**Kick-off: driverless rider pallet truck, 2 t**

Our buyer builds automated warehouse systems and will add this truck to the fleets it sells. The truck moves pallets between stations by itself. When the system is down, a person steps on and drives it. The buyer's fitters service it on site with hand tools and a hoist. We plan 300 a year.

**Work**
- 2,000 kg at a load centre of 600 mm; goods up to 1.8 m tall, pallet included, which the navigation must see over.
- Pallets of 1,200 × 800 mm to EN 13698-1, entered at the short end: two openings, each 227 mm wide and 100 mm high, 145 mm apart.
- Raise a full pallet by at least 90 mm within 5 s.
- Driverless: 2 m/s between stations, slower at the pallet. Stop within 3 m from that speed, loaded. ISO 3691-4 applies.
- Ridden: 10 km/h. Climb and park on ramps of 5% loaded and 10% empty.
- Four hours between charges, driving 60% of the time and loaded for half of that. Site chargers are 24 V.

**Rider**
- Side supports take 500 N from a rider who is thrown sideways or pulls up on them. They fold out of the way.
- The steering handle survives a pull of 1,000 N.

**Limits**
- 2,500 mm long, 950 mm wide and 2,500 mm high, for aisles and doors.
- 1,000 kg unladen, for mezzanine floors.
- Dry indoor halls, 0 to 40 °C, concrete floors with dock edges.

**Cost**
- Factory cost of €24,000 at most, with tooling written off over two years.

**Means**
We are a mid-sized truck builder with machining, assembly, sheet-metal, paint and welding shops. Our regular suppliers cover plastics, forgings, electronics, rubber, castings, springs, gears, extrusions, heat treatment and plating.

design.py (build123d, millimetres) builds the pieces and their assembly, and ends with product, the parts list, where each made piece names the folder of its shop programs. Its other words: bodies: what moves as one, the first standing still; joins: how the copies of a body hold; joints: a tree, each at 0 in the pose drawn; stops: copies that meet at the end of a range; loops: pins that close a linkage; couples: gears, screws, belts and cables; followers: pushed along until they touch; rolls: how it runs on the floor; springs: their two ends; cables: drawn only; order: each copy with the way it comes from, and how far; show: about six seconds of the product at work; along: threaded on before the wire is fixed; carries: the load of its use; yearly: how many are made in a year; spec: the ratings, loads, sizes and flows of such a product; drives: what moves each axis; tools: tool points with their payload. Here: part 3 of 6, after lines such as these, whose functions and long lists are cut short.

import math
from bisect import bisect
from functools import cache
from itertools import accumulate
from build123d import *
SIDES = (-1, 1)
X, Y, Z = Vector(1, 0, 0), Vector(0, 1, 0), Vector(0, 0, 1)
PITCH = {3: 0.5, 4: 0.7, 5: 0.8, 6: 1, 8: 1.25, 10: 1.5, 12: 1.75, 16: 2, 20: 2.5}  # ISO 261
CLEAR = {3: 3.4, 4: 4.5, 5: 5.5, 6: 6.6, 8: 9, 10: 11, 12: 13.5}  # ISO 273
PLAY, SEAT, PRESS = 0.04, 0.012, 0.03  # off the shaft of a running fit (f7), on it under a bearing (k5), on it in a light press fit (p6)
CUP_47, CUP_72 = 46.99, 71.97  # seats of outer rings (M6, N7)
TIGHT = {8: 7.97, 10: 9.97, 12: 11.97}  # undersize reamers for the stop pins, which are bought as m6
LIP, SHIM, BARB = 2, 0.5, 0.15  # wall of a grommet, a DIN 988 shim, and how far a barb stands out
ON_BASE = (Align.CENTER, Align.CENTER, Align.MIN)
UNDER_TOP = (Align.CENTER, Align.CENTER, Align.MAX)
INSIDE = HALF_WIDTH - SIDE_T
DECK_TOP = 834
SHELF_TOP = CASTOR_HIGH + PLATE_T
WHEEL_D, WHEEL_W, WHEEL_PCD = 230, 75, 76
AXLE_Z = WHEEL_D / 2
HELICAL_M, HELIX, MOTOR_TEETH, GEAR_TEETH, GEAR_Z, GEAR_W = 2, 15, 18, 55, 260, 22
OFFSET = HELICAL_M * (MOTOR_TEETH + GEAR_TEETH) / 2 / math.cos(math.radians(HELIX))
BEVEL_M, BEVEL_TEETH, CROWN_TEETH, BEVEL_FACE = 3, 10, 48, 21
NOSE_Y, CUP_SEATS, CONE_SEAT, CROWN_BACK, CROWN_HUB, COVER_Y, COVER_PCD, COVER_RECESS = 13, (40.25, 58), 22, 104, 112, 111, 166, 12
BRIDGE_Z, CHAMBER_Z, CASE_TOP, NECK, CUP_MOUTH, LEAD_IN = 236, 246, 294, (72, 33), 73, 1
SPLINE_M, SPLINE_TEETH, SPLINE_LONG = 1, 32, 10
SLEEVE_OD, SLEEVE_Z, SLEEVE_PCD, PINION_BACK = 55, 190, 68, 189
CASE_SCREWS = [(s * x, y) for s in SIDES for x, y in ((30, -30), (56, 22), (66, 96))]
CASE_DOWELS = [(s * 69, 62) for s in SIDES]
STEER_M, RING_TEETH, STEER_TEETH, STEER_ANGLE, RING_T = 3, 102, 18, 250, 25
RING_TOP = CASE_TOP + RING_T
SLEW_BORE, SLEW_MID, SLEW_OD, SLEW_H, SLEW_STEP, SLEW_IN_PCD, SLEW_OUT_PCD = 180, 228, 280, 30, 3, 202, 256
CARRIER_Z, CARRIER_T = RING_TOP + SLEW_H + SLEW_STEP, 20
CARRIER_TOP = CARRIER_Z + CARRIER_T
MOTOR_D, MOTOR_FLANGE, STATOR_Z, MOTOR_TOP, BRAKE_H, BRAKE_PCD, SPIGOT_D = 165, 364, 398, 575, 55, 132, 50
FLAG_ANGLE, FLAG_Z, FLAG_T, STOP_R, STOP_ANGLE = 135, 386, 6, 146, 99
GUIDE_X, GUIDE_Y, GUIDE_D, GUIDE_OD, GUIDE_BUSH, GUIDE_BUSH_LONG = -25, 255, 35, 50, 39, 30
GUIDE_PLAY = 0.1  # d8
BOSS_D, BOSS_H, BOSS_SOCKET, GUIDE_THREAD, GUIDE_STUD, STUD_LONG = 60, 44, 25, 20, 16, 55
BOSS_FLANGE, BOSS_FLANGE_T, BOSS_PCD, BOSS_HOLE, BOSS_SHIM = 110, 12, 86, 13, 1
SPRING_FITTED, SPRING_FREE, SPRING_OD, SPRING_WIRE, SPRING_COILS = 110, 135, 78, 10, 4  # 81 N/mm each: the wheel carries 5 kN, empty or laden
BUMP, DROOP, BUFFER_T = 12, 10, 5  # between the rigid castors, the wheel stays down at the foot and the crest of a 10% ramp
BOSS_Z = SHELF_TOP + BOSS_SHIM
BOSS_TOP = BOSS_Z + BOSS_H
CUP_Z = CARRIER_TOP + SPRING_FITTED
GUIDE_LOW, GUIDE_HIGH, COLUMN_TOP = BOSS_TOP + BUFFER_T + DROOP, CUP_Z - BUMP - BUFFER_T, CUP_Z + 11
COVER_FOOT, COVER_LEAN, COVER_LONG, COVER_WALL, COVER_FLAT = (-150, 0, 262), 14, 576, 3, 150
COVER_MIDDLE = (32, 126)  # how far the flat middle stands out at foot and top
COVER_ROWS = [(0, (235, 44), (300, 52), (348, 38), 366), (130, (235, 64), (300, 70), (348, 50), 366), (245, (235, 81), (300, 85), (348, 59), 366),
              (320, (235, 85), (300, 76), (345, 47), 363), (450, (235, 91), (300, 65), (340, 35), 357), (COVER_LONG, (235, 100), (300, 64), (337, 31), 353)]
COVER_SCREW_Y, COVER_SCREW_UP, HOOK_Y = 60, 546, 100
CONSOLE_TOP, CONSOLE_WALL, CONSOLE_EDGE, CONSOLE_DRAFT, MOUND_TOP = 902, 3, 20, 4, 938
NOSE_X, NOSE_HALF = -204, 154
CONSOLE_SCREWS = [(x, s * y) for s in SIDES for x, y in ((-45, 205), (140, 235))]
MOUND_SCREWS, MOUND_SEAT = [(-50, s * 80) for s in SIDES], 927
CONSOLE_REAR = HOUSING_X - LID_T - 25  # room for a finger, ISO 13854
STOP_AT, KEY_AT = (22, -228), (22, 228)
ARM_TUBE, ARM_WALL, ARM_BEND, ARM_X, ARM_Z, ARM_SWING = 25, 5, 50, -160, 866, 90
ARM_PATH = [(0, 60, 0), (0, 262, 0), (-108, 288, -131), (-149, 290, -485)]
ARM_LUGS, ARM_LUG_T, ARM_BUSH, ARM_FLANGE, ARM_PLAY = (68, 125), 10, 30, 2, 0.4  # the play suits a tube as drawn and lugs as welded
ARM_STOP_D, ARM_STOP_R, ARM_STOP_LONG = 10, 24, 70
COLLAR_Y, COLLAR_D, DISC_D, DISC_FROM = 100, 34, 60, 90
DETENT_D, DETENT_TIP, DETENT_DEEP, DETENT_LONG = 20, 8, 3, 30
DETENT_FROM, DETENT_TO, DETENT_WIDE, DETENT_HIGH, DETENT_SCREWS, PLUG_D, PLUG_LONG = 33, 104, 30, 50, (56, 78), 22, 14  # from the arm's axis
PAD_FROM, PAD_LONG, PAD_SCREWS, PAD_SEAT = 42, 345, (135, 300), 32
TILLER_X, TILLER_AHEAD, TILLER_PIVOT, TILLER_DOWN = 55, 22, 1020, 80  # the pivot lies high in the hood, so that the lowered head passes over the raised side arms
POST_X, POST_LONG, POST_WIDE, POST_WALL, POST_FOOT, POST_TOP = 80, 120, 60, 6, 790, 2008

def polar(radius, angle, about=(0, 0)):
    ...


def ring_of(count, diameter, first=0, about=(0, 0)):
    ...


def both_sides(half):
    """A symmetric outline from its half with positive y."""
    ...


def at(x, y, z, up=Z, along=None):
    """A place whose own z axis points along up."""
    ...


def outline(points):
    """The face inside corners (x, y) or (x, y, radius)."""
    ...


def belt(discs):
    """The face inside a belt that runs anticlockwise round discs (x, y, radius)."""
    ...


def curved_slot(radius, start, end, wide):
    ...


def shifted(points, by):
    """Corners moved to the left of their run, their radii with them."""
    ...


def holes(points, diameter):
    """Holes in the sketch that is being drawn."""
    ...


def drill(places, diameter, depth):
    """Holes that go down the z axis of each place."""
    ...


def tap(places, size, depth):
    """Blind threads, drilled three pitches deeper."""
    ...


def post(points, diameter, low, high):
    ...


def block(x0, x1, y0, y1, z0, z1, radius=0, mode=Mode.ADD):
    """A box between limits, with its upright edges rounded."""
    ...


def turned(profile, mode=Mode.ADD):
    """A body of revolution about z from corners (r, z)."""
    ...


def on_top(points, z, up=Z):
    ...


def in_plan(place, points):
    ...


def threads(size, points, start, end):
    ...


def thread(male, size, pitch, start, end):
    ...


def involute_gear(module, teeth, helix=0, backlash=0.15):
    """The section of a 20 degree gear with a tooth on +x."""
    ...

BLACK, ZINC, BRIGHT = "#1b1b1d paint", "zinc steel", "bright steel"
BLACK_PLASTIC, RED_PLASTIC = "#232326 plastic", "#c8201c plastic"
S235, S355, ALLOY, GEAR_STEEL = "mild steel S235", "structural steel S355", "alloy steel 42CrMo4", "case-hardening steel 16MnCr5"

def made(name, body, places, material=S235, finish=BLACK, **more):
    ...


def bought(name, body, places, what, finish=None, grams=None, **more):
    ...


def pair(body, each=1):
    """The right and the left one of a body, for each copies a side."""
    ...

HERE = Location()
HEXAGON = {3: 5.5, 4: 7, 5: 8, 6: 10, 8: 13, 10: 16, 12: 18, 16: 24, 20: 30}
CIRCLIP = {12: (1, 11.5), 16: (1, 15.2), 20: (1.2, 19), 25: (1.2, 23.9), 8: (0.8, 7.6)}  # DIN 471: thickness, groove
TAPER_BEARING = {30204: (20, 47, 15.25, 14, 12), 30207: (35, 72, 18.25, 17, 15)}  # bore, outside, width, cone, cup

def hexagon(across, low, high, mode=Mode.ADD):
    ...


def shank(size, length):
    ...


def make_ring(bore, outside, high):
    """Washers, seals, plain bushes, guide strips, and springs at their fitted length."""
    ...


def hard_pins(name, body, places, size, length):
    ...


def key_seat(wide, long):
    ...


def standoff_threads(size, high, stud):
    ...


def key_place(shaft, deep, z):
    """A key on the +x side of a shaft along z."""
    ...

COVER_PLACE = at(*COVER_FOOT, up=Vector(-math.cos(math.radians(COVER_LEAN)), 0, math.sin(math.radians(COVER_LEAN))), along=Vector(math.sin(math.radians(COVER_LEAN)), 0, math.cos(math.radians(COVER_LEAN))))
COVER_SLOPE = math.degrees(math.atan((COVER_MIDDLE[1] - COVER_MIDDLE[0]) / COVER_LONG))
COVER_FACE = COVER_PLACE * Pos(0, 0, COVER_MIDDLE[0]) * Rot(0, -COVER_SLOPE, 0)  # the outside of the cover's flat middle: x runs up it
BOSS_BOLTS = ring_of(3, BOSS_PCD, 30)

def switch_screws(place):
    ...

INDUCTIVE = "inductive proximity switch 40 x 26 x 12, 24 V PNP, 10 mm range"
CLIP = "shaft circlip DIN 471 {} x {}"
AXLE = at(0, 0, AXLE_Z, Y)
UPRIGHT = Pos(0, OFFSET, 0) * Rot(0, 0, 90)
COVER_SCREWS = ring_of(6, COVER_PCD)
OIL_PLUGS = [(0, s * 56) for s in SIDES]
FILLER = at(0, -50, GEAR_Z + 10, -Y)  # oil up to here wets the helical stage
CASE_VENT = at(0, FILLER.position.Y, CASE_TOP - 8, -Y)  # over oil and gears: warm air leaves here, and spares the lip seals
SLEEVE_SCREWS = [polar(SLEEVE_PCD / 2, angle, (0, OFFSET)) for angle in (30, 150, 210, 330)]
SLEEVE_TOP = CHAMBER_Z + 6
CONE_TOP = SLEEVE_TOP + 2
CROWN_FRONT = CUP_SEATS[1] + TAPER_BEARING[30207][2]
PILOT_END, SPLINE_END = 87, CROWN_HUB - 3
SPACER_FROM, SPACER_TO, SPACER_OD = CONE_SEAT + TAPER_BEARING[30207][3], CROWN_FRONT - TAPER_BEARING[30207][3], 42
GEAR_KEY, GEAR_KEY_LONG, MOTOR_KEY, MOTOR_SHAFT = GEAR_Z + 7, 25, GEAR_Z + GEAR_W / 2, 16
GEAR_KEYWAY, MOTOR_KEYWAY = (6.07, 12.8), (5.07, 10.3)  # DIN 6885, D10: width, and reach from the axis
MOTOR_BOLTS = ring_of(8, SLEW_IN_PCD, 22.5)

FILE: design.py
RACE_SCREWS = ring_of(4, SLEW_IN_PCD)
RACE_BOLTS = ring_of(8, SLEW_OUT_PCD)
STEER_AT = polar(STEER_M * (RING_TEETH + STEER_TEETH) / 2, STEER_ANGLE)
STEER_SCREWS, STEER_PILOT = ring_of(4, 84, STEER_ANGLE + 45), 50
GAUGE_ANGLE, GAUGE_PILOT, GAUGE_SCREWS = 110, 62, ring_of(4, 74, 65)  # the absolute encoder on the ring gear
GAUGE_AT = polar(STEER_M * (RING_TEETH + STEER_TEETH) / 2, GAUGE_ANGLE)
STEER_PHASE, GAUGE_PHASE = (angle + 180 + 180 / STEER_TEETH - (-angle % (360 / RING_TEETH)) * RING_TEETH / STEER_TEETH for angle in (STEER_ANGLE, GAUGE_ANGLE))
STOP_PINS = [polar(STOP_R, FLAG_ANGLE + s * STOP_ANGLE) for s in SIDES]
HOME_SWITCH = Rot(0, 0, FLAG_ANGLE) * Pos(STOP_R + 4, 0, CARRIER_TOP) * Rot(0, 0, 90)
GUIDES = [(GUIDE_X, s * GUIDE_Y) for s in SIDES]
BOSSES = [at(x, y, BOSS_Z, Z, s * X) for s, (x, y) in zip(SIDES, GUIDES)]
BOSS_SPOTS = [spot for boss in BOSSES for spot in in_plan(boss, BOSS_BOLTS)]
BRAKE_TOP = MOTOR_TOP + BRAKE_H
ENCODER_SCREWS = [(0, s * 34) for s in SIDES]


def case_outside(stock=0):
    """The gear case as it leaves the sand, with stock on the faces that are machined."""
    with BuildPart() as case:
        revolve(AXLE * Plane.XZ.location * outline([(0, NOSE_Y - stock), (44, NOSE_Y - stock), (44, 41, 3), (84, 46, 5), (90, 96), (90, COVER_Y + stock), (0, COVER_Y + stock)]), Axis((0, 0, AXLE_Z), Y))
        with BuildSketch(Plane.XY.offset(AXLE_Z + 35)):
            with Locations((0, OFFSET)):
                Ellipse(*NECK)
        extrude(amount=BRIDGE_Z - AXLE_Z - 30)
        with BuildPart():
            extrude(Pos(0, 0, BRIDGE_Z) * belt([(0, 0, 52), (0, 66, 82)]), CASE_TOP + stock - BRIDGE_Z)
            extrude(Plane.XZ * outline([(0, BRIDGE_Z), (100, BRIDGE_Z + 3), (100, 400), (-100, 400), (-100, BRIDGE_Z + 3)]), 200, both=True, mode=Mode.INTERSECT)
        fillet([edge for neck in case.faces().filter_by(GeomType.EXTRUSION) for edge in neck.edges() if edge.bounding_box().min.Z > BRIDGE_Z - 1], 3)
    return case.part


def crown_room(reach=0):
    """The cored chamber round the crown wheel, with the bore of the axle; reach adds the core's prints."""
    with BuildPart() as room:
        revolve(AXLE * Plane.XZ.location * outline([(0, NOSE_Y - reach), (27 - 0.03 * reach, NOSE_Y - reach), (28.8, CUP_MOUTH), (44, CUP_MOUTH, 3), (45, 54, 4), (73, 54, 4), (74.6, COVER_Y), *([(74.6 + 0.03 * reach, COVER_Y + reach)] if reach else []), (0, COVER_Y + reach)]), Axis((0, 0, AXLE_Z), Y))
    return room.part


def gear_room(reach=0):
    """The cored chamber of the helical stage."""
    with BuildPart() as room:
        extrude(Pos(0, 0, CHAMBER_Z + 3) * belt([(0, 0, 27), (0, OFFSET, 62)]), CASE_TOP + reach - CHAMBER_Z - 3, dir=Z, taper=-1.5)
        fillet(room.edges().group_by(Axis.Z)[0], 3)
    return room.part


def make_gear_case():
    with BuildPart() as case:
        add(case_outside())
        add([crown_room(), gear_room()], mode=Mode.SUBTRACT)
        top, mouth, nose = [at(0, OFFSET, CASE_TOP)], [AXLE * Pos(0, 0, COVER_Y)], [AXLE * at(0, 0, NOSE_Y, -Z)]
        drill(top, 84, CASE_TOP - CHAMBER_Z)
        drill(top, SLEEVE_OD, CASE_TOP - PINION_BACK + 6)
        drill(mouth, 152, 8)
        drill(mouth, CUP_72, COVER_Y - CUP_SEATS[1])
        drill(nose, CUP_72, CUP_SEATS[0] - NOSE_Y)
        drill(nose, 63, CUP_SEATS[1] - NOSE_Y)
        for place, d in ((mouth[0], 152), (nose[0], CUP_72), (AXLE * Pos(0, 0, CUP_MOUTH), CUP_72), (at(0, OFFSET, CHAMBER_Z), SLEEVE_OD)):
            with Locations(place):
                Cone(d / 2, d / 2 + LEAD_IN, LEAD_IN / math.tan(math.radians(30)), align=UNDER_TOP, mode=Mode.SUBTRACT)  # lead-ins for O-ring, seal, cups and sleeve
        tap(on_top(CASE_SCREWS, CASE_TOP), 8, 18)
        drill(on_top(CASE_DOWELS, CASE_TOP), 8, 14)
        tap(on_top(SLEEVE_SCREWS, CHAMBER_Z), 6, 12)
        tap([AXLE * place for place in on_top(COVER_SCREWS, COVER_Y)], 6, 14)
        drill([FILLER * Pos(0, 0, 3)], 16, 3)
        drill([FILLER], 10, 12)
        drill([FILLER], 9, 30)
        drill([CASE_VENT * Pos(0, 0, 3)], 12, 3)
        drill([CASE_VENT], 6, 10)
        drill([CASE_VENT], 6 - PITCH[6], 26)
    return case.part


def make_case_cover():
    with BuildPart() as cover:
        turned([(0, COVER_RECESS), (24, COVER_RECESS), (24, 0), (69, 0), (69, -7), (75.45, -7), (75.95, -6.5), (75.95, -5), (74.45, -5), (74.45, -2), (75.95, -2), (75.95, 0), (90, 0), (90, 7), (89, 8),
                (42, 8), (32, COVER_RECESS + 6), (0, COVER_RECESS + 6)])
        drill(on_top(COVER_SCREWS, 8), CLEAR[6], 8)
        drill(on_top(OIL_PLUGS, 8), 10, 8)
    return cover.part


def make_oil_plug():
    with BuildPart() as plug:
        turned([(0, 3), (7, 3), (7, 0), *shank(10, 8)])
        hexagon(5, -2, 3, Mode.SUBTRACT)
    return plug.part


def make_case_breather():
    with BuildPart() as valve:
        turned([(0, 13), (4.5, 13, 1.5), (4.5, 7), (3, 7), (3, 4), (4.5, 4), (4.5, 0), *shank(6, 7)])
        hexagon(HEXAGON[6], 0, 4)
        drill([at(0, 0, -7, -Z)], 3, 15)
    return valve.part


def keyway(shaft, deep, z, wide, long):
    extrude(key_place(shaft, deep, z) * key_seat(wide, long), deep + 1, dir=X, mode=Mode.SUBTRACT)


def hub_keyway(wide, reach):
    block(0, reach, -wide / 2, wide / 2, -40, 40, mode=Mode.SUBTRACT)

def wheel_shaft_blank():
    """The bearing seat also centres the crown wheel; the neck behind it lets the hob run out."""
    neck = SPLINE_M * (SPLINE_TEETH / 2 - 1.5)
    with BuildPart() as shaft:
        turned([(0, -12), (21.95, -12), (22.45, -11.5), (22.45, -2), (50, -2), (50, 10), (25, 10), (25, CONE_SEAT - 1.5), (24.4, CONE_SEAT), (17.5 + SEAT / 2, CONE_SEAT), (17.5 + SEAT / 2, PILOT_END - 0.5), (17, PILOT_END),
                (neck, PILOT_END), (neck, SPLINE_END), (11.3, SPLINE_END), (11.3, CROWN_HUB), (12.5, CROWN_HUB), (12.5, CROWN_HUB + 8), (11.5, CROWN_HUB + 9), (0, CROWN_HUB + 9)])
        drill(on_top(ring_of(5, WHEEL_PCD), 10), 10, 12)
    return shaft.part


def make_wheel_shaft():
    with BuildPart() as shaft:
        add(wheel_shaft_blank())
        extrude(Pos(0, 0, SPLINE_END - SPLINE_LONG) * involute_gear(SPLINE_M, SPLINE_TEETH, backlash=0.05), SPLINE_LONG, dir=Z)
    return shaft.part


def make_cone_spacer():
    """Ground to the length that preloads the bearings. The nut's 30 kN (150 N m) clamp the crown wheel through it and both cones to the shaft's shoulder, and pass no roller."""
    return make_ring(35.1, SPACER_OD, SPACER_TO - SPACER_FROM)


def make_wheel_centre():
    half = WHEEL_W / 2
    with BuildPart() as centre:
        turned([(22.5, -14), (80, -14, 6), (83, -half), (95, -half), (95, half), (86, half), (84, -2, 6), (22.5, -2)])
        drill(on_top(ring_of(5, WHEEL_PCD), -2), CLEAR[10], 12)
    return centre.part


def make_wheel_tyre():
    with BuildPart() as tyre:
        turned(both_sides([(95, WHEEL_W / 2), (WHEEL_D / 2, WHEEL_W / 2, 7)]))
    return tyre.part


def bevel_teeth(teeth, mate, shift, first):
    cone, far = math.atan2(teeth, mate), BEVEL_M * math.hypot(teeth, mate) / 2
    pitch, angle = BEVEL_M * teeth / 2 / math.cos(cone), math.radians(20)
    flank = []
    for k in range(5):
        r = pitch + BEVEL_M * (shift - 1.7 + 2.6 * k / 4)
        roll = math.acos(min(pitch * math.cos(angle) / r, 1))
        half = (BEVEL_M * (math.pi / 4 + shift * math.tan(angle)) - 0.3) / pitch + math.tan(angle) - angle - math.tan(roll) + roll
        flank.append((r * math.cos(half) - pitch, r * math.sin(half)))
    ends = [Rot(0, math.degrees(cone), 0) * Pos(0, 0, far * f) * outline(both_sides([(u * f, v * f) for u, v in flank])) for f in (1 - BEVEL_FACE / far, 1)]
    tooth = Solid.make_loft([end.outer_wire() for end in ends], ruled=True)
    return [Rot(0, 0, 360 * (k + first) / teeth) * tooth for k in range(teeth)]


def bevel_root(teeth, mate, shift):
    cone, far = math.atan2(teeth, mate), BEVEL_M * math.hypot(teeth, mate) / 2
    deep = BEVEL_M * (1.25 - shift)
    heel = (far * math.sin(cone) - deep * math.cos(cone), far * math.cos(cone) + deep * math.sin(cone))
    return tuple(v * (1 - (BEVEL_FACE + 0.2) / far) for v in heel), tuple(v * (1 + 0.2 / far) for v in heel)


def make_crown_wheel():
    toe, heel = bevel_root(CROWN_TEETH, BEVEL_TEETH, -0.33)
    front, pilot, back, hub = (y - OFFSET for y in (CROWN_FRONT + SHIM, PILOT_END + 1, CROWN_BACK, CROWN_HUB))
    with BuildPart() as crown:
        turned([(0, front), (24, front), (24, toe[1] + 2), (toe[0] - 1, toe[1] + 2), toe, heel, (heel[0] - 0.5, heel[1] + 2.5), (62, back), (22, back), (22, hub), (0, hub)])
        drill([at(0, 0, front, -Z)], 35, pilot - front)
        extrude(Pos(0, 0, front) * involute_gear(1.006 * SPLINE_M, SPLINE_TEETH, backlash=0), hub - front, dir=Z, mode=Mode.SUBTRACT)
        add(bevel_teeth(CROWN_TEETH, BEVEL_TEETH, -0.33, 0.5))
    return crown.part


def make_bevel_pinion():
    toe, heel = bevel_root(BEVEL_TEETH, CROWN_TEETH, 0.33)
    back, top = PINION_BACK - SHIM - AXLE_Z, GEAR_Z + GEAR_W - AXLE_Z
    with BuildPart() as pinion:
        turned([(0, toe[1]), toe, heel, (heel[0], back), (10 + SEAT / 2, back), (10 + SEAT / 2, top - 1), (8, top - 1), (8, top + 8), (7, top + 9), (0, top + 9)])
        add(bevel_teeth(BEVEL_TEETH, CROWN_TEETH, 0.33, 0))
        keyway(20, 3.5, GEAR_KEY - AXLE_Z, 6, GEAR_KEY_LONG)
    return pinion.part


def make_pinion_sleeve():
    r, seat, wide = SLEEVE_OD / 2 - 0.015, CUP_47 / 2, TAPER_BEARING[30204][2]
    with BuildPart() as sleeve:
        turned([(24, SLEEVE_Z), (r - 0.5, SLEEVE_Z), (r, SLEEVE_Z + 0.5), (r, CHAMBER_Z), (40, CHAMBER_Z), (40, SLEEVE_TOP), (24, SLEEVE_TOP), (seat, SLEEVE_TOP - 0.5), (seat, CONE_TOP - wide),
                (20.5, CONE_TOP - wide), (20.5, PINION_BACK + wide), (seat, PINION_BACK + wide), (seat, SLEEVE_Z + 0.5)])
        drill(on_top([(x, y - OFFSET) for x, y in SLEEVE_SCREWS], SLEEVE_TOP), CLEAR[6], SLEEVE_TOP - CHAMBER_Z)
    return sleeve.part


def helical_teeth(teeth, wide, hand):
    """A helical gear from z = 0; in mid face a tooth lies on +x."""
    twist = hand * math.degrees(wide * math.sin(math.radians(HELIX)) / (HELICAL_M * teeth / 2))
    return Solid.extrude_linear_with_rotation(Rot(0, 0, -twist / 2) * involute_gear(HELICAL_M, teeth, HELIX), (0, 0, 0), (0, 0, wide), twist)


def make_helical_gear():
    with BuildPart() as gear:
        add(helical_teeth(GEAR_TEETH, GEAR_W, -1))
        post([(0, 0)], 28, CONE_TOP - GEAR_Z, 0)
        drill([(0, 0, GEAR_W)], 20.02, 40)
        hub_keyway(*GEAR_KEYWAY)
    return gear.part


def make_motor_pinion():
    with BuildPart() as pinion:
        add(helical_teeth(MOTOR_TEETH, GEAR_W + 2, 1))
        drill([(0, 0, GEAR_W + 2)], MOTOR_SHAFT + 0.02, GEAR_W + 2)
        hub_keyway(*MOTOR_KEYWAY)
    return pinion.part


def make_steering_gear():
    """The ring gear of the steering, which is also the gearbox's lid; its joint face and the motor's spigot are sealed with anaerobic sealant."""
    with BuildPart() as gear:
        extrude(involute_gear(STEER_M, RING_TEETH, backlash=0.25), RING_T, dir=Z)
        turned([(0, RING_T), (SLEW_BORE / 2 - 0.03, RING_T), (SLEW_BORE / 2 - 0.03, RING_T + 2.5), (SLEW_BORE / 2 - 0.53, RING_T + 3), (0, RING_T + 3)])
        drill([(0, 0, RING_T + 3)], SPIGOT_D, RING_T + 3)
        drill(on_top(CASE_SCREWS, RING_T + 3), CLEAR[8], RING_T + 3)
        drill(on_top(CASE_SCREWS, RING_T + 3), 15, 13)
        drill(on_top(CASE_DOWELS, 0, -Z), 8.1, 13)
        tap(on_top(MOTOR_BOLTS + RACE_SCREWS, RING_T), 8, 17)
    return gear.part


def make_steering_pinion():
    with BuildPart() as pinion:
        extrude(involute_gear(STEER_M, STEER_TEETH, backlash=0.25), RING_T + 2, dir=Z)
        drill([(0, 0, RING_T + 2)], 20.02, RING_T + 2)
        hub_keyway(*GEAR_KEYWAY)
    return pinion.part


def make_inner_race():
    r = SLEW_MID / 2
    with BuildPart() as race:
        turned([(SLEW_BORE / 2, 0), (r - 0.1, 0), (r - 0.1, 11), (r + 5, 16), (r - 0.1, 21), (r - 0.1, SLEW_H), (SLEW_BORE / 2, SLEW_H)])
        drill(on_top(MOTOR_BOLTS + RACE_SCREWS, SLEW_H), CLEAR[8], SLEW_H)
        drill(on_top(RACE_SCREWS, SLEW_H), 15, 9)
    return race.part


def make_outer_race():
    r, top = SLEW_MID / 2, SLEW_H + SLEW_STEP
    with BuildPart() as race:
        turned([(r, SLEW_STEP), (SLEW_OD / 2, SLEW_STEP), (SLEW_OD / 2, top), (r, top), (r, 21), (r + 5.1, 16), (r, 11)])
        drill(on_top(RACE_BOLTS, top), 8, 20)
    return race.part


def make_drive_carrier():
    with BuildPart() as carrier:
        with BuildSketch():
            add(outline(both_sides([(-156, 105, 60), (GUIDE_X - 62, GUIDE_Y + 42, 30), (GUIDE_X + 45, GUIDE_Y + 42, 30), (152, 72, 30)])))
            holes([(0, 0)], SLEW_MID + 2)
            holes(RACE_BOLTS, CLEAR[8])
            holes([STEER_AT], STEER_PILOT)
            holes([(STEER_AT[0] + x, STEER_AT[1] + y) for x, y in STEER_SCREWS], 6)
            holes(STOP_PINS, TIGHT[12])
            holes(GUIDES, GUIDE_OD)
            holes(BOSS_SPOTS, 14)  # a long hex key reaches the bosses' bolts
            holes([GAUGE_AT], GAUGE_PILOT)
            holes([(GAUGE_AT[0] + x, GAUGE_AT[1] + y) for x, y in GAUGE_SCREWS], 4)
            holes([tuple(place.position)[:2] for place in switch_screws(HOME_SWITCH)], 4)
        extrude(amount=CARRIER_T)
    return carrier.part


def make_guide_boss():
    """It stands on three shims, chosen to set its column upright. Its bolts have room, and are tightened when the carrier has drawn both columns into line."""
    r, floor = GUIDE_D / 2, BOSS_H - BOSS_SOCKET
    with BuildPart() as boss:
        turned([(GUIDE_THREAD / 2, 0), (BOSS_FLANGE / 2, 0), (BOSS_FLANGE / 2, BOSS_FLANGE_T), (BOSS_D / 2, BOSS_FLANGE_T), (BOSS_D / 2, BOSS_H - 1), (BOSS_D / 2 - 1, BOSS_H),
                (r + 1, BOSS_H), (r, BOSS_H - 1), (r, floor), (GUIDE_THREAD / 2, floor)])
        drill(on_top(BOSS_BOLTS, BOSS_FLANGE_T), BOSS_HOLE, BOSS_FLANGE_T)
    return boss.part


def make_guide_column():
    """Its shoulder lies on z = 0. A tommy bar in the cross hole screws it into its boss."""
    r, foot, stud, top = (GUIDE_D - GUIDE_PLAY) / 2, GUIDE_THREAD / 2, GUIDE_STUD / 2, COLUMN_TOP - BOSS_TOP + BOSS_SOCKET
    spigot, low = (GUIDE_D - PLAY) / 2, BOSS_SOCKET - BOSS_H + 1
    with BuildPart() as column:
        turned([(0, low), (foot - 1, low), (foot, low + 1), (foot, -3), (foot - 1.2, -3), (foot - 1.2, 0), (spigot - 1, 0), (spigot, 1), (spigot, BOSS_SOCKET), (r, BOSS_SOCKET), (r, top - 1), (r - 1, top),
                (stud, top), (stud, top + STUD_LONG - 1.5), (stud - 1.5, top + STUD_LONG), (0, top + STUD_LONG)])
        drill([at(r, 0, top - 8, X)], 8, GUIDE_D)
    return column.part


def make_guide_sleeve():
    """Its shoulder lies under the carrier, on z = 0. The bush seats of both sleeves are bored together, after welding."""
    low, high, r, seat = GUIDE_LOW - CARRIER_Z, GUIDE_HIGH - CARRIER_Z, GUIDE_OD / 2 - 0.05, GUIDE_BUSH / 2
    with BuildPart() as sleeve:
        turned([(seat + 0.5, low), (27.5, low), (27.5, 0), (r, 0), (r, high - 1), (r - 1, high), (seat + 0.5, high), (seat, high - 0.5), (seat, high - GUIDE_BUSH_LONG),
                (seat - 1.5, high - GUIDE_BUSH_LONG), (seat - 1.5, low + GUIDE_BUSH_LONG), (seat, low + GUIDE_BUSH_LONG), (seat, low + 0.5)])
    return sleeve.part


def make_spring_cup():
    """It slides over the column's head; its nut sets the wheel's load, and takes up the tyre's wear."""
    bore, r = GUIDE_D / 2 + 0.25, SPRING_OD / 2 + 0.5
    with BuildPart() as cup:
        turned([(bore + 0.5, 0), (r, 0), (r, 8), (25, 8), (25, 25), (24, 26), (8.5, 26), (8.5, 18), (bore, 18), (bore, 0.5)])
    return cup.part


def make_stop_ring():
    return make_ring(GUIDE_D, GUIDE_OD, BUFFER_T)


def make_carrier_spring():
    return make_ring(SPRING_OD - 2 * SPRING_WIRE, SPRING_OD, SPRING_FITTED)


def make_steering_flag():
    bolts = [polar(SLEW_IN_PCD / 2, s * 22.5) for s in SIDES]
    with BuildPart() as flag:
        with BuildSketch():
            add(outline(both_sides([(70, 52), (104, 52, 10), (118, 12, 8), (STOP_R + 9, 12, 3)])))
            holes([(0, 0)], MOTOR_D + 3)
            holes(bolts, CLEAR[8])
        extrude(amount=FLAG_T)
    return flag.part


def make_traction_motor():
    """End shields, frame and stator."""
    flange, r = RING_TOP + SLEW_H, MOTOR_D / 2
    with BuildPart() as motor:
        turned([(12.55, CASE_TOP + 6), (SPIGOT_D / 2 - 0.5, CASE_TOP + 6), (SPIGOT_D / 2 - 0.02, CASE_TOP + 7), (SPIGOT_D / 2 - 0.02, RING_TOP + 4), (SLEW_BORE / 2 - 1, RING_TOP + 4), (SLEW_BORE / 2 - 1, flange),
                (110, flange), (110, MOTOR_FLANGE), (r, MOTOR_FLANGE), (r, MOTOR_TOP, 3), (12.55, MOTOR_TOP), (12.55, MOTOR_TOP - 16), (72, MOTOR_TOP - 16), (72, MOTOR_TOP - 42), (45.5, MOTOR_TOP - 42),
                (45.5, STATOR_Z), (72, STATOR_Z), (72, flange + 10), (12.55, flange + 10)])
        extrude(Rot(0, 0, 225) * Pos(0, 0, MOTOR_TOP - 60) * outline(both_sides([(73, 30), (96, 30, 4)])), 42, dir=Z)
        post([polar(91, 225 + a) for a in (-15, 0, 15)], 8, MOTOR_TOP - 18, MOTOR_TOP - 4)  # terminals U, V, W
        drill(on_top(MOTOR_BOLTS, MOTOR_FLANGE), CLEAR[8], MOTOR_FLANGE - flange)
        drill(on_top(ring_of(3, BRAKE_PCD), MOTOR_TOP), 8, 15)
    return motor.part


def make_traction_rotor():
    thick, groove = CIRCLIP[MOTOR_SHAFT]
    r, low = MOTOR_SHAFT / 2, GEAR_Z - 1
    with BuildPart() as rotor:
        turned([(0, low - 4), (r, low - 4), (r, low - thick - 0.1), (groove / 2, low - thick - 0.1), (groove / 2, low), (r, low), (r, low + GEAR_W + 2), (12.5, low + GEAR_W + 2), (12.5, RING_TOP + SLEW_H + 10.1), (20, RING_TOP + SLEW_H + 10.1), (20, STATOR_Z),
                (45, STATOR_Z), (45, MOTOR_TOP - 42), (20, MOTOR_TOP - 42), (20, MOTOR_TOP - 16.1), (12.5, MOTOR_TOP - 16.1), (12.5, BRAKE_TOP - 20), (6, BRAKE_TOP - 20), (6, BRAKE_TOP + 22), (0, BRAKE_TOP + 22)])
        keyway(MOTOR_SHAFT, 3, MOTOR_KEY, 5, 20)
        keyway(25, 4, MOTOR_TOP + 15, 8, 20)
    return rotor.part


def make_brake_body():
    with BuildPart() as brake:
        turned([(58, 0), (74, 0), (74, BRAKE_H, 3), (22, BRAKE_H), (22, 11.1), (58, 11.1)])
        drill(on_top(ring_of(3, BRAKE_PCD), BRAKE_H), CLEAR[8], BRAKE_H)
        drill(on_top(ENCODER_SCREWS, BRAKE_H), 4, 10)
    return brake.part


def make_brake_disc():
    with BuildPart() as disc:
        turned([(12.5, 0.1), (56, 0.1), (56, 11), (21, 11), (21, 30), (12.5, 30)])
        block(0, 15.8, -4, 4, 0, 30, mode=Mode.SUBTRACT)
    return disc.part


def hollow_sensor_case(outside, high, fixing, hub):
    with BuildPart() as case:
        turned([(hub / 2 - 2, 0), (outside / 2, 0), (outside / 2, high, 3), (hub / 2 - 2, high), (hub / 2 - 2, high - 3), (hub / 2 + 0.1, high - 3), (hub / 2 + 0.1, 3), (hub / 2 - 2, 3)])
        for x, y in fixing:
            extrude(belt([(x, y, 6), (0.75 * x, 0.75 * y, 6)]), 3)
        drill(on_top(fixing, 3), CLEAR[4], 3)
    return case.part


def make_encoder_case():
    return hollow_sensor_case(56, 24, ENCODER_SCREWS, 22)


def make_encoder_hub():
    return make_ring(12, 22, 17.8)


def make_steering_motor():
    low = RING_TOP + 4 - CARRIER_TOP
    with BuildPart() as motor:
        turned([(10.05, low), (24.4, low), (24.9, low + 0.5), (24.9, 0), (48, 0), (48, 10), (34, 10), (34, 95), (30, 95), (30, 103), (34, 103), (34, 215, 4), (0, 215), (0, 40), (24, 40), (24, 20), (10.05, 20)])
        post([(0, 0)], 44, 215, 235)  # encoder
        drill(on_top(STEER_SCREWS, 10), CLEAR[6], 10)
    return motor.part


def make_steering_shaft():
    thick, groove = CIRCLIP[20]
    low = CASE_TOP - 1 - CARRIER_TOP
    with BuildPart() as shaft:
        turned([(0, low - 4.5), (10, low - 4.5), (10, low - thick - 0.1), (groove / 2, low - thick - 0.1), (groove / 2, low), (10, low), (10, low + RING_T + 2), (13, low + RING_T + 2), (13, low + RING_T + 4.5), (10, low + RING_T + 4.5),
                (10, 20.1), (23, 20.1), (23, 39.9), (0, 39.9)])
        keyway(20, 3.5, low + 13.5, 6, GEAR_KEY_LONG)
    return shaft.part


def make_steering_encoder():
    low = RING_TOP + 4 - CARRIER_TOP
    with BuildPart() as case:
        turned([(5.05, low), (14, low), (14, -6), (GAUGE_PILOT / 2 - 0.6, -6), (GAUGE_PILOT / 2 - 0.1, -5.5), (GAUGE_PILOT / 2 - 0.1, 0), (42, 0), (42, 5), (18, 5), (18, 38, 2), (0, 38), (0, 10), (10, 10), (10, 0), (5.05, 0)])
        drill(on_top(GAUGE_SCREWS, 5), CLEAR[4], 5)
    return case.part


def make_measuring_pinion():
    low = CASE_TOP + 8 - CARRIER_TOP
    with BuildPart() as pinion:
        extrude(Pos(0, 0, low) * involute_gear(STEER_M, STEER_TEETH, backlash=0.1), 10, dir=Z)
        turned([(0, low), (5, low), (5, 0.1), (9, 0.1), (9, 9.9), (0, 9.9)])
    return pinion.part


TAPER = "taper roller bearing {}, {} x {} x {}"
BEVELS = "spiral bevel pair 10:48, module 3, cut to drawing, hardened and lapped by a gear maker"  # the shop has no bevel generator
WHEEL = "polyurethane drive wheel 230 x 75, five bolts on 76, 1200 kg"
SLEWING = "sealed four-point slewing ring 180 x 280 x 33, static 120 kN"
TRACTION = "AC induction traction motor 24 V 2.5 kW, 3400 rpm, 7 N m, peak 24 N m, with shaft seal"
# One circuit stops the empty truck at 0.15 g, where with its rider it would tip at 0.26 g. The second joins it with over 500 kg on the forks, and at rest: both park the laden truck on 10%.
BRAKE = "electromagnetic dual-circuit brake, spring applied, 2 x 12 N m, two coils 24 V 20 W, 148 mm, keyed for a 25 mm shaft"
ENCODER = "hollow-shaft incremental encoder 56 mm with clamp ring, two channels, 24 V"
STEERING = "brushless planetary gear motor 24 V 400 W with encoder, 50:1, 60 rpm, 50 N m, peak 80 N m"
GAUGE = "two-channel multiturn absolute encoder 36 mm with measuring pinion, module 3, 18 teeth, 24 V"
KEY = "parallel key DIN6885 A {} x {} x {}, steel C45"
WHEEL_BEARINGS = [AXLE * at(0, 0, CUP_SEATS[0], -Z), AXLE * at(0, 0, CUP_SEATS[1], Z)]
PINION_BEARINGS = [UPRIGHT * at(0, 0, PINION_BACK + TAPER_BEARING[30204][2], -Z), UPRIGHT * at(0, 0, CONE_TOP - TAPER_BEARING[30204][2], Z)]
ROTOR = Rot(0, 0, 90)
STEER_SHAFT = Pos(*STEER_AT, CARRIER_TOP) * Rot(0, 0, STEER_PHASE)
FLAG_BOLTS = [polar(SLEW_IN_PCD / 2, FLAG_ANGLE + s * 22.5) for s in SIDES]
made("Gear case", "steering", HERE, "ductile iron", "#2a2c30 paint")
made("Case cover", "steering", AXLE * Pos(0, 0, COVER_Y), "aluminium 6061-T6", "aluminium")
bought("Cover ring", "steering", AXLE * Pos(0, 0, COVER_Y - 3.5), "ORING 148x2")
bought("Case cover screw", "steering", [AXLE * place for place in on_top(COVER_SCREWS, COVER_Y + 8)], "ISO7380 M6x20")
bought("Oil plug", "steering", [*(AXLE * place for place in on_top(OIL_PLUGS, COVER_Y + 8)), FILLER], "magnetic screw plug DIN 908 M10x1 with seal", ZINC, 7, threads=[thread(True, 10, 1, 0, -8)])
bought("Case breather", "steering", CASE_VENT, "gearbox breather M6 with seal and sprung cap, opens at 0.1 bar", "brass", 5, threads=[thread(True, 6, PITCH[6], 0, -7)])
bought("Wheel cup", "steering", WHEEL_BEARINGS, TAPER.format(30207, *TAPER_BEARING[30207][:3]), "ground steel", 106, material="bearing steel 100Cr6")
bought("Wheel cone", "wheel", WHEEL_BEARINGS, TAPER.format(30207, *TAPER_BEARING[30207][:3]), "ground steel", 214, material="bearing steel 100Cr6")
bought("Wheel seal", "steering", AXLE * Pos(0, 0, NOSE_Y), "radial shaft seal 50 x 72 x 8, type A", "black rubber", 25, material="rubber NBR")
made("Wheel shaft", "wheel", AXLE, ALLOY, BRIGHT, threads=[thread(True, 25, 1.5, CROWN_HUB, CROWN_HUB + 9)])
made("Cone spacer", "wheel", AXLE * Pos(0, 0, SPACER_FROM), "steel C45", "ground steel")
bought("Crown shim", "wheel", AXLE * Pos(0, 0, CROWN_FRONT), "shim ring DIN 988 35 x 45 x 0.5", BRIGHT, 2.5)  # the two shims are chosen to set the bevels' mesh
bought("Pinion shim", "bevel shaft", UPRIGHT * Pos(0, 0, PINION_BACK - SHIM), "shim ring DIN 988 20 x 28 x 0.5", BRIGHT, 1.2)
bought("Crown wheel", "wheel", AXLE * Pos(0, 0, OFFSET), BEVELS, "#6d6f73 steel", 1600, material=GEAR_STEEL)
bought("Shaft nut", "wheel", AXLE * Pos(0, 0, CROWN_HUB), "self-locking shaft nut M25x1.5", "blackened steel", 28, threads=[thread(False, 25, 1.5, 0, 7)])
bought("Wheel centre", "wheel", AXLE, WHEEL, "#3a3a3c paint", 5200, material="cast iron")
bought("Wheel tyre", "wheel", AXLE, WHEEL, "#8a3a22 plastic", 1150, material="polyurethane")
bought("Wheel bolt", "wheel", [AXLE * place for place in on_top(ring_of(5, WHEEL_PCD), -14, -Z)], "ISO4762 M10x25")
made("Pinion sleeve", "steering", Pos(0, OFFSET, 0), "steel C45", BRIGHT)
bought("Sleeve screw", "steering", on_top(SLEEVE_SCREWS, SLEEVE_TOP), "ISO4762 M6x16")
bought("Pinion cup", "steering", PINION_BEARINGS, TAPER.format(30204, *TAPER_BEARING[30204][:3]), "ground steel", 42, material="bearing steel 100Cr6")
bought("Pinion cone", "bevel shaft", PINION_BEARINGS, TAPER.format(30204, *TAPER_BEARING[30204][:3]), "ground steel", 82, material="bearing steel 100Cr6")
bought("Bevel pinion", "bevel shaft", UPRIGHT * Pos(0, 0, AXLE_Z), BEVELS, "#6d6f73 steel", 330, material=GEAR_STEEL, threads=[thread(True, 16, 1.5, GEAR_Z + GEAR_W - AXLE_Z - 1, GEAR_Z + GEAR_W - AXLE_Z + 9)])
bought("Gear key", ["bevel shaft", "steering pinion"], [UPRIGHT * key_place(20, 3.5, GEAR_KEY), STEER_SHAFT * key_place(20, 3.5, CASE_TOP + 12.5 - CARRIER_TOP)], KEY.format(6, 6, GEAR_KEY_LONG), BRIGHT, 7)
made("Helical gear", "bevel shaft", UPRIGHT * Pos(0, 0, GEAR_Z), GEAR_STEEL, "#6d6f73 steel")
bought("Gear nut", "bevel shaft", UPRIGHT * Pos(0, 0, GEAR_Z + GEAR_W), "self-locking thin nut M16x1.5", "blackened steel", 18, threads=[thread(False, 16, 1.5, 0, 8)])
bought("Case dowel", "steering", on_top(CASE_DOWELS, CASE_TOP - 12), "ISO2338 8x24")
made("Steering gear", "steering", Pos(0, 0, CASE_TOP), "steel C45", "blackened steel")
bought("Lid bolt", "steering", on_top(CASE_SCREWS, RING_TOP - 10), "ISO4762 M8x30")
bought("Inner race", "steering", Pos(0, 0, RING_TOP), SLEWING, "ground steel", 3600, material="bearing steel 100Cr6")
bought("Race screw", "steering", on_top(RACE_SCREWS, RING_TOP + SLEW_H - 9), "ISO4762 M8x35")
bought("Outer race", "carrier", Pos(0, 0, RING_TOP), SLEWING, "ground steel", 4500, material="bearing steel 100Cr6", threads=threads(8, RACE_BOLTS, SLEW_H + SLEW_STEP, SLEW_H + SLEW_STEP - 20))
made("Drive carrier", "carrier", Pos(0, 0, CARRIER_Z), S355)
made("Guide sleeve", "carrier", on_top(GUIDES, CARRIER_Z), S355)
bought("Guide bush", "carrier", [at(x, y, z - s * GUIDE_BUSH_LONG, s * Z) for x, y in GUIDES for s, z in zip(SIDES, (GUIDE_LOW, GUIDE_HIGH))], "wrapped composite bush 35 x 39 x 30", "tin-plated steel", 52)
bought("Race bolt", "carrier", on_top(RACE_BOLTS, CARRIER_TOP), "ISO4762 M8x35")
hard_pins("Lock pin", "carrier", on_top(STOP_PINS, CARRIER_Z + 2), 12, 40)
bought("Home switch", "carrier", HOME_SWITCH, INDUCTIVE, "#d9b310 plastic", 30)
bought("Home switch screw", "carrier", switch_screws(HOME_SWITCH), "ISO4762 M4x16")
bought("Steering encoder", "carrier", Pos(*GAUGE_AT, CARRIER_TOP), GAUGE, "aluminium", 330)
bought("Measuring pinion", "measuring pinion", Pos(*GAUGE_AT, CARRIER_TOP) * Rot(0, 0, GAUGE_PHASE), GAUGE, BLACK_PLASTIC, 90)
bought("Steering encoder screw", "carrier", [Pos(*GAUGE_AT, 0) * place for place in on_top(GAUGE_SCREWS, CARRIER_TOP + 5)], "ISO4762 M4x16")
made("Guide boss", "chassis", BOSSES, S355, "blackened steel", threads=[thread(False, GUIDE_THREAD, 1.5, BOSS_H - BOSS_SOCKET, 0)])
bought("Boss shim", "chassis", on_top(BOSS_SPOTS, SHELF_TOP), "shim ring DIN 988 12 x 18 x 1", BRIGHT, 1.1)
bought("Boss washer", "chassis", on_top(BOSS_SPOTS, BOSS_Z + BOSS_FLANGE_T), "ISO7089 M10")
bought("Boss bolt", "chassis", on_top(BOSS_SPOTS, BOSS_Z + BOSS_FLANGE_T + 2), "ISO4762 M10x25")
made("Guide column", "chassis", on_top(GUIDES, BOSS_TOP - BOSS_SOCKET), "steel C45", "chrome", threads=[thread(True, GUIDE_THREAD, 1.5, BOSS_SOCKET - BOSS_H + 1, -3)])
bought("Stop ring", ["chassis"] * 2 + ["carrier"] * 2, on_top(GUIDES, BOSS_TOP) + on_top(GUIDES, GUIDE_HIGH), "rubber washer 35 x 50 x 5, 90 Shore A", "black rubber", 6, material="rubber NBR")
made("Carrier spring", "chassis", on_top(GUIDES, CARRIER_TOP), "spring steel", "#2f55a0 paint")
made("Spring cup", "chassis", on_top(GUIDES, CUP_Z), finish=ZINC)
bought("Preload nut", "chassis", on_top(GUIDES, CUP_Z + 26), "ISO7040 M16")
bought("Traction motor", "steering", HERE, TRACTION, "#45484d paint", 17500, threads=threads(8, ring_of(3, BRAKE_PCD), MOTOR_TOP, MOTOR_TOP - 15))
bought("Traction rotor", "rotor", ROTOR, TRACTION, BRIGHT, 7000)
bought("Motor key", "rotor", ROTOR * key_place(MOTOR_SHAFT, 3, MOTOR_KEY), KEY.format(5, 5, 20), BRIGHT, 4)
made("Motor pinion", "rotor", ROTOR * Pos(0, 0, GEAR_Z - 1), GEAR_STEEL, "#6d6f73 steel")
bought("Motor clip", "rotor", at(0, 0, GEAR_Z - 1.05, -Z), CLIP.format(16, 1), "blackened steel", 0.7, material="spring steel")
made("Steering flag", "steering", Rot(0, 0, FLAG_ANGLE) * Pos(0, 0, FLAG_Z), S355, ZINC)
bought("Flag spacer", "steering", on_top(FLAG_BOLTS, MOTOR_FLANGE), "steel spacer sleeve 8.4 x 16 x 22", ZINC, 25)
bought("Motor bolt", "steering", on_top([spot for spot in MOTOR_BOLTS if min(math.dist(spot, b) for b in FLAG_BOLTS) > 1], MOTOR_FLANGE), "ISO4762 M8x60")
bought("Flag bolt", "steering", on_top(FLAG_BOLTS, FLAG_Z + FLAG_T), "ISO4762 M8x85")
bought("Brake key", "rotor", ROTOR * key_place(25, 4, MOTOR_TOP + 15), KEY.format(8, 7, 20), BRIGHT, 8)
bought("Brake disc", "rotor", ROTOR * Pos(0, 0, MOTOR_TOP), BRAKE, "#5a5148 steel", 450)
bought("Brake body", "steering", Pos(0, 0, MOTOR_TOP), BRAKE, ZINC, 4300, threads=threads(4, ENCODER_SCREWS, BRAKE_H, BRAKE_H - 10))
bought("Brake screw", "steering", on_top(ring_of(3, BRAKE_PCD), BRAKE_TOP), "ISO4762 M8x65")
bought("Encoder case", "steering", Pos(0, 0, BRAKE_TOP), ENCODER, BLACK_PLASTIC, 120)
bought("Encoder hub", "rotor", Pos(0, 0, BRAKE_TOP + 3.1), ENCODER, BRIGHT, 30)
bought("Encoder screw", "steering", on_top(ENCODER_SCREWS, BRAKE_TOP + 3), "ISO4762 M4x10")
bought("Steering motor", "carrier", Pos(*STEER_AT, CARRIER_TOP), STEERING, "#2a2c30 paint", 4200)
bought("Steering shaft", "steering pinion", STEER_SHAFT, STEERING, BRIGHT, 500)
bought("Steering screw", "carrier", [Pos(*STEER_AT, 0) * place for place in on_top(STEER_SCREWS, CARRIER_TOP + 10)], "ISO4762 M6x25")
made("Steering pinion", "steering pinion", STEER_SHAFT * Pos(0, 0, CASE_TOP - 1 - CARRIER_TOP), GEAR_STEEL, "#6d6f73 steel")
bought("Pinion clip", "steering pinion", at(*STEER_AT, CASE_TOP - 1.05, -Z), CLIP.format(20, 1.2), "blackened steel", 1.3, material="spring steel")


def make_cover_ring():
    with BuildPart() as ring:
        Torus(75.225, 1)
    return ring.part


# ---------------------------------------------------------------- Covers
COVER_SCREWS_AT = [COVER_FACE * Pos(COVER_SCREW_UP - 6, s * COVER_SCREW_Y, 0) for s in SIDES]
COVER_TRIM = [(COVER_LONG - 20, COVER_FLAT), (COVER_LONG - 14, 250), (COVER_LONG + 1, 328)]  # the top edge runs level under the console
KNEE_UP, KNEE_HALF, KNEE_R, KNEE_END = 556, 142, 66, 18
KNEE = COVER_FACE * Pos(KNEE_UP, 0, 0)
TILLER_HOLE, LIMITER_HOLE = 150, 9


def cover_section(row, inset):
    """Across the red cover: a flat middle, a pillar at each corner, and flanks."""
    up, *bulge, half = row
    middle = COVER_MIDDLE[0] + (COVER_MIDDLE[1] - COVER_MIDDLE[0]) * up / COVER_LONG
    side = Edge.make_spline([Vector(up, y, out) for y, out in [(COVER_FLAT, middle), *bulge, (half, 0), (half + 1.5, -14)]], [Y, Vector(0, 0.1, -1).normalized()])
    steps = [k / 16 for k in range(17)]
    points = [side @ t + Vector(0, (side % t).Z, -(side % t).Y / math.cos(math.radians(COVER_SLOPE))) * inset for t in steps]
    points[-1] = Vector(up, points[-1].Y, -14 - inset)
    left, right = (Edge.make_spline([Vector(p.X, s * p.Y, p.Z) for p in points], [Y * (s * side.length / 16), Vector(0, s * 0.1, -1) * (side.length / 16)], parameters=list(range(17)), scale=False) for s in SIDES)
    return Wire([left, Edge.make_line(left @ 0, right @ 0), right, Edge.make_line(right @ 1, left @ 1)])


def cover_body(inset):
    """All that lies behind the red cover's outside or inside, a little past both ends."""
    def beyond(end, inner, by):
        share = by / (end[0] - inner[0])
        return end[0] + by, *((y + (y - v) * share, out + (out - w) * share) for (y, out), (v, w) in zip(end[1:4], inner[1:4])), end[4]

    rows = [beyond(COVER_ROWS[0], COVER_ROWS[1], -30), *COVER_ROWS[1:-1], beyond(COVER_ROWS[-1], COVER_ROWS[-2], 30)]
    return Solid.make_loft([cover_section(row, inset) for row in rows])


def make_red_cover():
    with BuildPart() as cover:
        add(cover_body(0))
        extrude(outline(both_sides([*COVER_TRIM[:2], (COVER_LONG, COVER_TRIM[2][1] - 5), (COVER_LONG, 400), (0, 400)])), 200, dir=Z, mode=Mode.INTERSECT)
        add(cover_body(COVER_WALL), mode=Mode.SUBTRACT)
        drill([COVER_PLACE.inverse() * place * Pos(0, 0, 1) for place in COVER_SCREWS_AT], LIMITER_HOLE, COVER_WALL + 2)
    return cover.part


def make_knee_pad():
    with BuildPart() as pad:
        revolve(Face(Wire([Edge.make_spline([(-KNEE_END, -KNEE_HALF), (-KNEE_R, 0), (-KNEE_END, KNEE_HALF)], [(-2, 1), (2, 1)]),
                           *Wire.make_polygon([(-KNEE_END, KNEE_HALF), (0, KNEE_HALF), (0, -KNEE_HALF), (-KNEE_END, -KNEE_HALF)], close=False).edges()])), Axis.Y, 90)
        drill(on_top([(COVER_SCREW_UP - 6 - KNEE_UP, s * COVER_SCREW_Y) for s in SIDES], KNEE_R), 14, KNEE_R)
    return pad.part


def inset_outline(points, by):
    return outline(shifted([points[-1], *points, points[0]], -by)[1:-1])


def console_body(inset, skirt=0):
    """All that lies under the console's outside or inside; z = 0 is its rim."""
    post_side, high = INSIDE - POST_WIDE - 4, CONSOLE_TOP - DECK_TOP - inset
    plan = both_sides([(NOSE_X, NOSE_HALF, 34), (-133, NOSE_HALF, 12), (-106, 262, 100), (-50, 341, 60), (POST_X - POST_LONG / 2 - 3, INSIDE - 2, 30),
                       (POST_X - POST_LONG / 2 - 3, post_side, 12), (CONSOLE_REAR, post_side, 32)])
    with BuildPart() as body:
        loft([Pos(0, 0, z) * inset_outline(plan, inset + z * math.tan(math.radians(CONSOLE_DRAFT))) for z in (-skirt, high)], ruled=True)
        fillet(body.edges().group_by(Axis.Z)[-1], CONSOLE_EDGE - inset)
        for z, front, rear, half in ((high, -152 + 0.2 * inset, 152 - 0.65 * inset, 150 - 0.35 * inset), (high + MOUND_TOP - CONSOLE_TOP, -78 + 0.2 * inset, 142 - 0.65 * inset, 102 - 0.35 * inset)):
            with BuildSketch(Plane.XY.offset(z)):
                with Locations(((front + rear) / 2, 0)):
                    Ellipse((rear - front) / 2, half)
        loft()
        fillet(body.edges().group_by(Axis.Z)[-1], 14 - inset)
        with Locations(*on_top(MOUND_SCREWS, MOUND_SEAT - DECK_TOP - inset)):
            Cone(8 + 0.7 * inset, 14 + 0.7 * inset, 18, align=ON_BASE, mode=Mode.SUBTRACT)  # screw pockets
        fillet([edge for wall in body.faces(Select.LAST).filter_by(GeomType.CONE) for edge in wall.edges().filter_by(GeomType.BSPLINE)], 4 - inset)
    return body.part

def make_console():
    high = CONSOLE_TOP - DECK_TOP
    with BuildPart() as console:
        add(console_body(0))
        add(console_body(CONSOLE_WALL, 2), mode=Mode.SUBTRACT)
        block(-400, 400, -400, 400, 0, 0.5, mode=Mode.SUBTRACT)  # the pillars carry it, and its rim clears the deck
        drill([(TILLER_X, 0, MOUND_TOP - DECK_TOP)], TILLER_HOLE, 20)
        drill(on_top(CONSOLE_SCREWS, high) + on_top(MOUND_SCREWS, MOUND_SEAT - DECK_TOP), LIMITER_HOLE, CONSOLE_WALL)
        drill(on_top([STOP_AT, KEY_AT], high), 22.5, CONSOLE_WALL)
        block(ARM_X - 14, ARM_X + 14, -NOSE_HALF - 3, NOSE_HALF + 3, 0, ARM_Z - DECK_TOP + 14, mode=Mode.SUBTRACT)  # the side arms come out here
    return console.part


def make_cover_limiter():
    """The screw is tightened on its sleeve, not on the plastic."""
    with BuildPart() as limiter:
        turned([(3.1, 1), (6.5, 1), (6.5, 0), (4, 0), (4, -COVER_WALL), (3.1, -COVER_WALL)])
    return limiter.part


LIMITER = "flanged steel compression limiter 6.2 x 8 x 3, flange 13"
made("Red cover", "chassis", COVER_PLACE, "ABS", RED_PLASTIC)
bought("Cover limiter", "chassis", [*COVER_SCREWS_AT, *on_top(CONSOLE_SCREWS, CONSOLE_TOP), *on_top(MOUND_SCREWS, MOUND_SEAT)], LIMITER, "blackened steel", 1.3)
bought("Cover screw", "chassis", [place * Pos(0, 0, 1) for place in COVER_SCREWS_AT], "ISO7380 M6x12")
made("Knee pad", "chassis", KNEE, "foam", "#1e1e20 rubber")
made("Console", "chassis", Pos(0, 0, DECK_TOP), "ABS", BLACK_PLASTIC)
bought("Console pillar", "chassis", on_top(CONSOLE_SCREWS, DECK_TOP), "hexagon standoff M6 x 65, male and female, steel", ZINC, 42, threads=standoff_threads(6, 65, 10))
bought("Console screw", "chassis", on_top(CONSOLE_SCREWS, CONSOLE_TOP + 1), "ISO7380 M6x12", "blackened steel")
bought("Mound pillar", "chassis", on_top(MOUND_SCREWS, DECK_TOP), "hexagon standoff M6 x 90, male and female, steel", ZINC, 58, threads=standoff_threads(6, 90, 10))
bought("Mound screw", "chassis", on_top(MOUND_SCREWS, MOUND_SEAT + 1), "ISO7380 M6x12", ZINC)


# ---------------------------------------------------------------- Side arms
ARM_ROOT = Pos(ARM_X, 0, ARM_Z)
LUG_FACES = (ARM_LUGS[0] + ARM_LUG_T / 2, ARM_LUGS[1] - ARM_LUG_T / 2)
COLLAR_FROM, COLLAR_TO = LUG_FACES[0] + ARM_FLANGE + 0.5, LUG_FACES[1] - ARM_FLANGE - 0.5
COLLAR_WAY, CROSS_PIN = (Vector(math.cos(math.radians(angle)), 0, math.sin(math.radians(angle))) for angle in (ARM_SWING / 2, ARM_SWING / 2 + 90))
NOTCH_R = ARM_STOP_D / 2 + 0.5
NOTCH_HALF = ARM_SWING / 2 - math.degrees(math.asin((NOTCH_R - ARM_STOP_D / 2) / ARM_STOP_R))
# A sprung cone holds each arm raised or lowered with 25 N m, four times the moment of its weight; 70 N at the pad moves it, and between the seats the cone's drag keeps it from falling
LATCH_WIRE, LATCH_OD, LATCH_COILS, LATCH_FREE = 3.5, 19, 5, 39
DETENT_X = DISC_D / 2 - DETENT_DEEP
LATCH_SEAT = DETENT_X + DETENT_LONG
LATCH_FITTED = DETENT_TO - PLUG_LONG - LATCH_SEAT
PAD_SEATS = [at(0, s * PAD_SEAT, z, s * Y) for s in SIDES for z in PAD_SCREWS]


def arm_points(side):
    return [Vector(x, side * y, z) for x, y, z in ARM_PATH]


def side_arm(side):
    with BuildPart() as arm:
        with BuildLine():
            FilletPolyline(*arm_points(side), radius=ARM_BEND)
        with BuildSketch(Plane(arm_points(side)[0], z_dir=Y)):
            Circle(ARM_TUBE / 2)
            holes([(0, 0)], ARM_TUBE - 2 * ARM_WALL)
        sweep()
        drill([at(*(Y * (side * COLLAR_Y) + CROSS_PIN * 15), CROSS_PIN)], 8, 30)
        drill([pad_place(side) * at(0, 15, z, Y) for z in PAD_SCREWS], 5, 30)
    return arm.part


def make_right_arm():
    return side_arm(-1)


def make_left_arm():
    return side_arm(1)


def collar_blank():
    low, back, face = (y - COLLAR_Y for y in (COLLAR_FROM, DISC_FROM, COLLAR_TO))
    r, bore = COLLAR_D / 2, ARM_TUBE / 2 + 0.1
    with BuildPart() as collar:
        turned([(bore + 0.5, low), (r - 0.5, low), (r, low + 0.5), (r, back), (DISC_D / 2, back), (DISC_D / 2, face - 0.5), (DISC_D / 2 - 0.5, face), (bore + 0.5, face), (bore, face - 0.5), (bore, low + 0.5)])
    return collar.part


def make_arm_collar():
    """Its rim has the detent's two seats. The ends of its notch meet the stop pin, and the notch lies under the switch while the arm is down."""
    seats = [Rot(0, 0, s * ARM_SWING / 2) * at(DISC_D / 2, 0, 0, X) for s in SIDES]
    flank = [polar(NOTCH_R, 90 - NOTCH_HALF, polar(r, 180 - NOTCH_HALF)) for r in (DISC_D, ARM_STOP_R)]
    with BuildPart() as collar:
        add(collar_blank())
        with BuildSketch():
            add(curved_slot(ARM_STOP_R, 180 - NOTCH_HALF, 180 + NOTCH_HALF, 2 * NOTCH_R))
            add(outline(both_sides([*flank, polar(ARM_STOP_R, 180 - NOTCH_HALF / 2)])))
        extrude(amount=DISC_D / 2, both=True, mode=Mode.SUBTRACT)
        drill([at(0, DISC_D / 2, 0, Y)], 8, DISC_D)
        drill(seats, DETENT_TIP, 2 * DETENT_DEEP)
        with Locations(*seats):
            Cone(DETENT_TIP / 2, DETENT_TIP / 2 + DETENT_DEEP, DETENT_DEEP, align=UNDER_TOP, mode=Mode.SUBTRACT)
    return collar.part


def make_arm_bush():
    """Its flange lies on z = 0, toward the collar."""
    bore, r = (ARM_TUBE + ARM_PLAY) / 2, ARM_BUSH / 2 + 0.04
    with BuildPart() as bush:
        turned([(bore, -ARM_LUG_T), (r - 0.5, -ARM_LUG_T), (r, 1 - ARM_LUG_T), (r, 0), (COLLAR_D / 2, 0), (COLLAR_D / 2, ARM_FLANGE), (bore, ARM_FLANGE)])
    return bush.part


def make_detent_housing():
    low, mouth = DECK_TOP - ARM_Z, [at(DETENT_TO, 0, 0, X)]
    with BuildPart() as housing:
        block(DETENT_FROM, DETENT_TO, -DETENT_WIDE / 2, DETENT_WIDE / 2, low, low + DETENT_HIGH)
        drill(mouth, DETENT_D, DETENT_TO - DETENT_FROM)
        drill(mouth, PLUG_D - 1.5, PLUG_LONG + 7.5)
        drill(mouth, PLUG_D, PLUG_LONG + 3)
        tap([at(x, 0, low, -Z) for x in DETENT_SCREWS], 8, 15)
    return housing.part


def make_detent_plunger():
    r, tip = (DETENT_D - PLAY) / 2, DETENT_TIP / 2
    with BuildPart() as plunger:
        turned([(0, 0), (tip, 0), (r, r - tip), (r, DETENT_LONG - 0.5), (r - 0.5, DETENT_LONG), (0, DETENT_LONG)])
    return plunger.part


def make_detent_plug():
    with BuildPart() as plug:
        turned([(0, 4), (13.5, 4), (13.5, 0), *shank(PLUG_D, PLUG_LONG)])
        hexagon(10, -3.5, 4, Mode.SUBTRACT)
    return plug.part


def pad_wells():
    with BuildPart() as wells:
        with Locations(*[at(0, 0, z, Y) for z in PAD_SCREWS]):
            Cylinder(CLEAR[5] / 2, 2 * PAD_SEAT)
        with Locations(*PAD_SEATS):
            Cone(6, 6.5, 10, align=ON_BASE)
    return wells.part


def make_arm_pad():
    deep = math.dist(*ARM_PATH[2:]) - PAD_FROM
    with BuildPart() as pad:
        for z, long, wide in ((0, 24, 22), (10, 30, 27), (30, 34, 30), (110, 39, 33), (200, 44, 36), (290, 47, 38), (322, 46, 37), (338, 41, 33), (PAD_LONG, 34, 27)):
            with BuildSketch(Plane.XY.offset(z)):
                Ellipse(long, wide)
        loft()
        drill([at(0, 0, 0, -Z)], ARM_TUBE, deep + 1)
        add(pad_wells(), mode=Mode.SUBTRACT)
    return pad.part


def pad_place(side):
    knee, end = arm_points(side)[2:]
    way = (end - knee).normalized()
    return at(*(knee + way * PAD_FROM), way)


def make_short_switch():
    with BuildPart() as switch:
        turned([(0, 0), (3.5, 0), (4, 0.5), (4, 16), (3.2, 16), (3.2, 20), (0, 20)])
    return switch.part


def on_lugs(points, y):
    """Places on the right and the left lug that point outward."""
    return [ARM_ROOT * at(x, s * y, z, s * Y) for s in SIDES for x, z in points]


SHORT_SWITCH = "short threaded inductive switch M8x1 with lock nuts, 24 V PNP, 2 mm range"
DETENTS = [ARM_ROOT * at(0, s * COLLAR_Y, 0, X) for s in SIDES]
made("Right arm", "right arm", ARM_ROOT, S355)
made("Left arm", "left arm", ARM_ROOT, S355)
made("Arm pad", pair("arm"), [ARM_ROOT * pad_place(s) for s in SIDES], "foam", "#2b2b2e rubber")
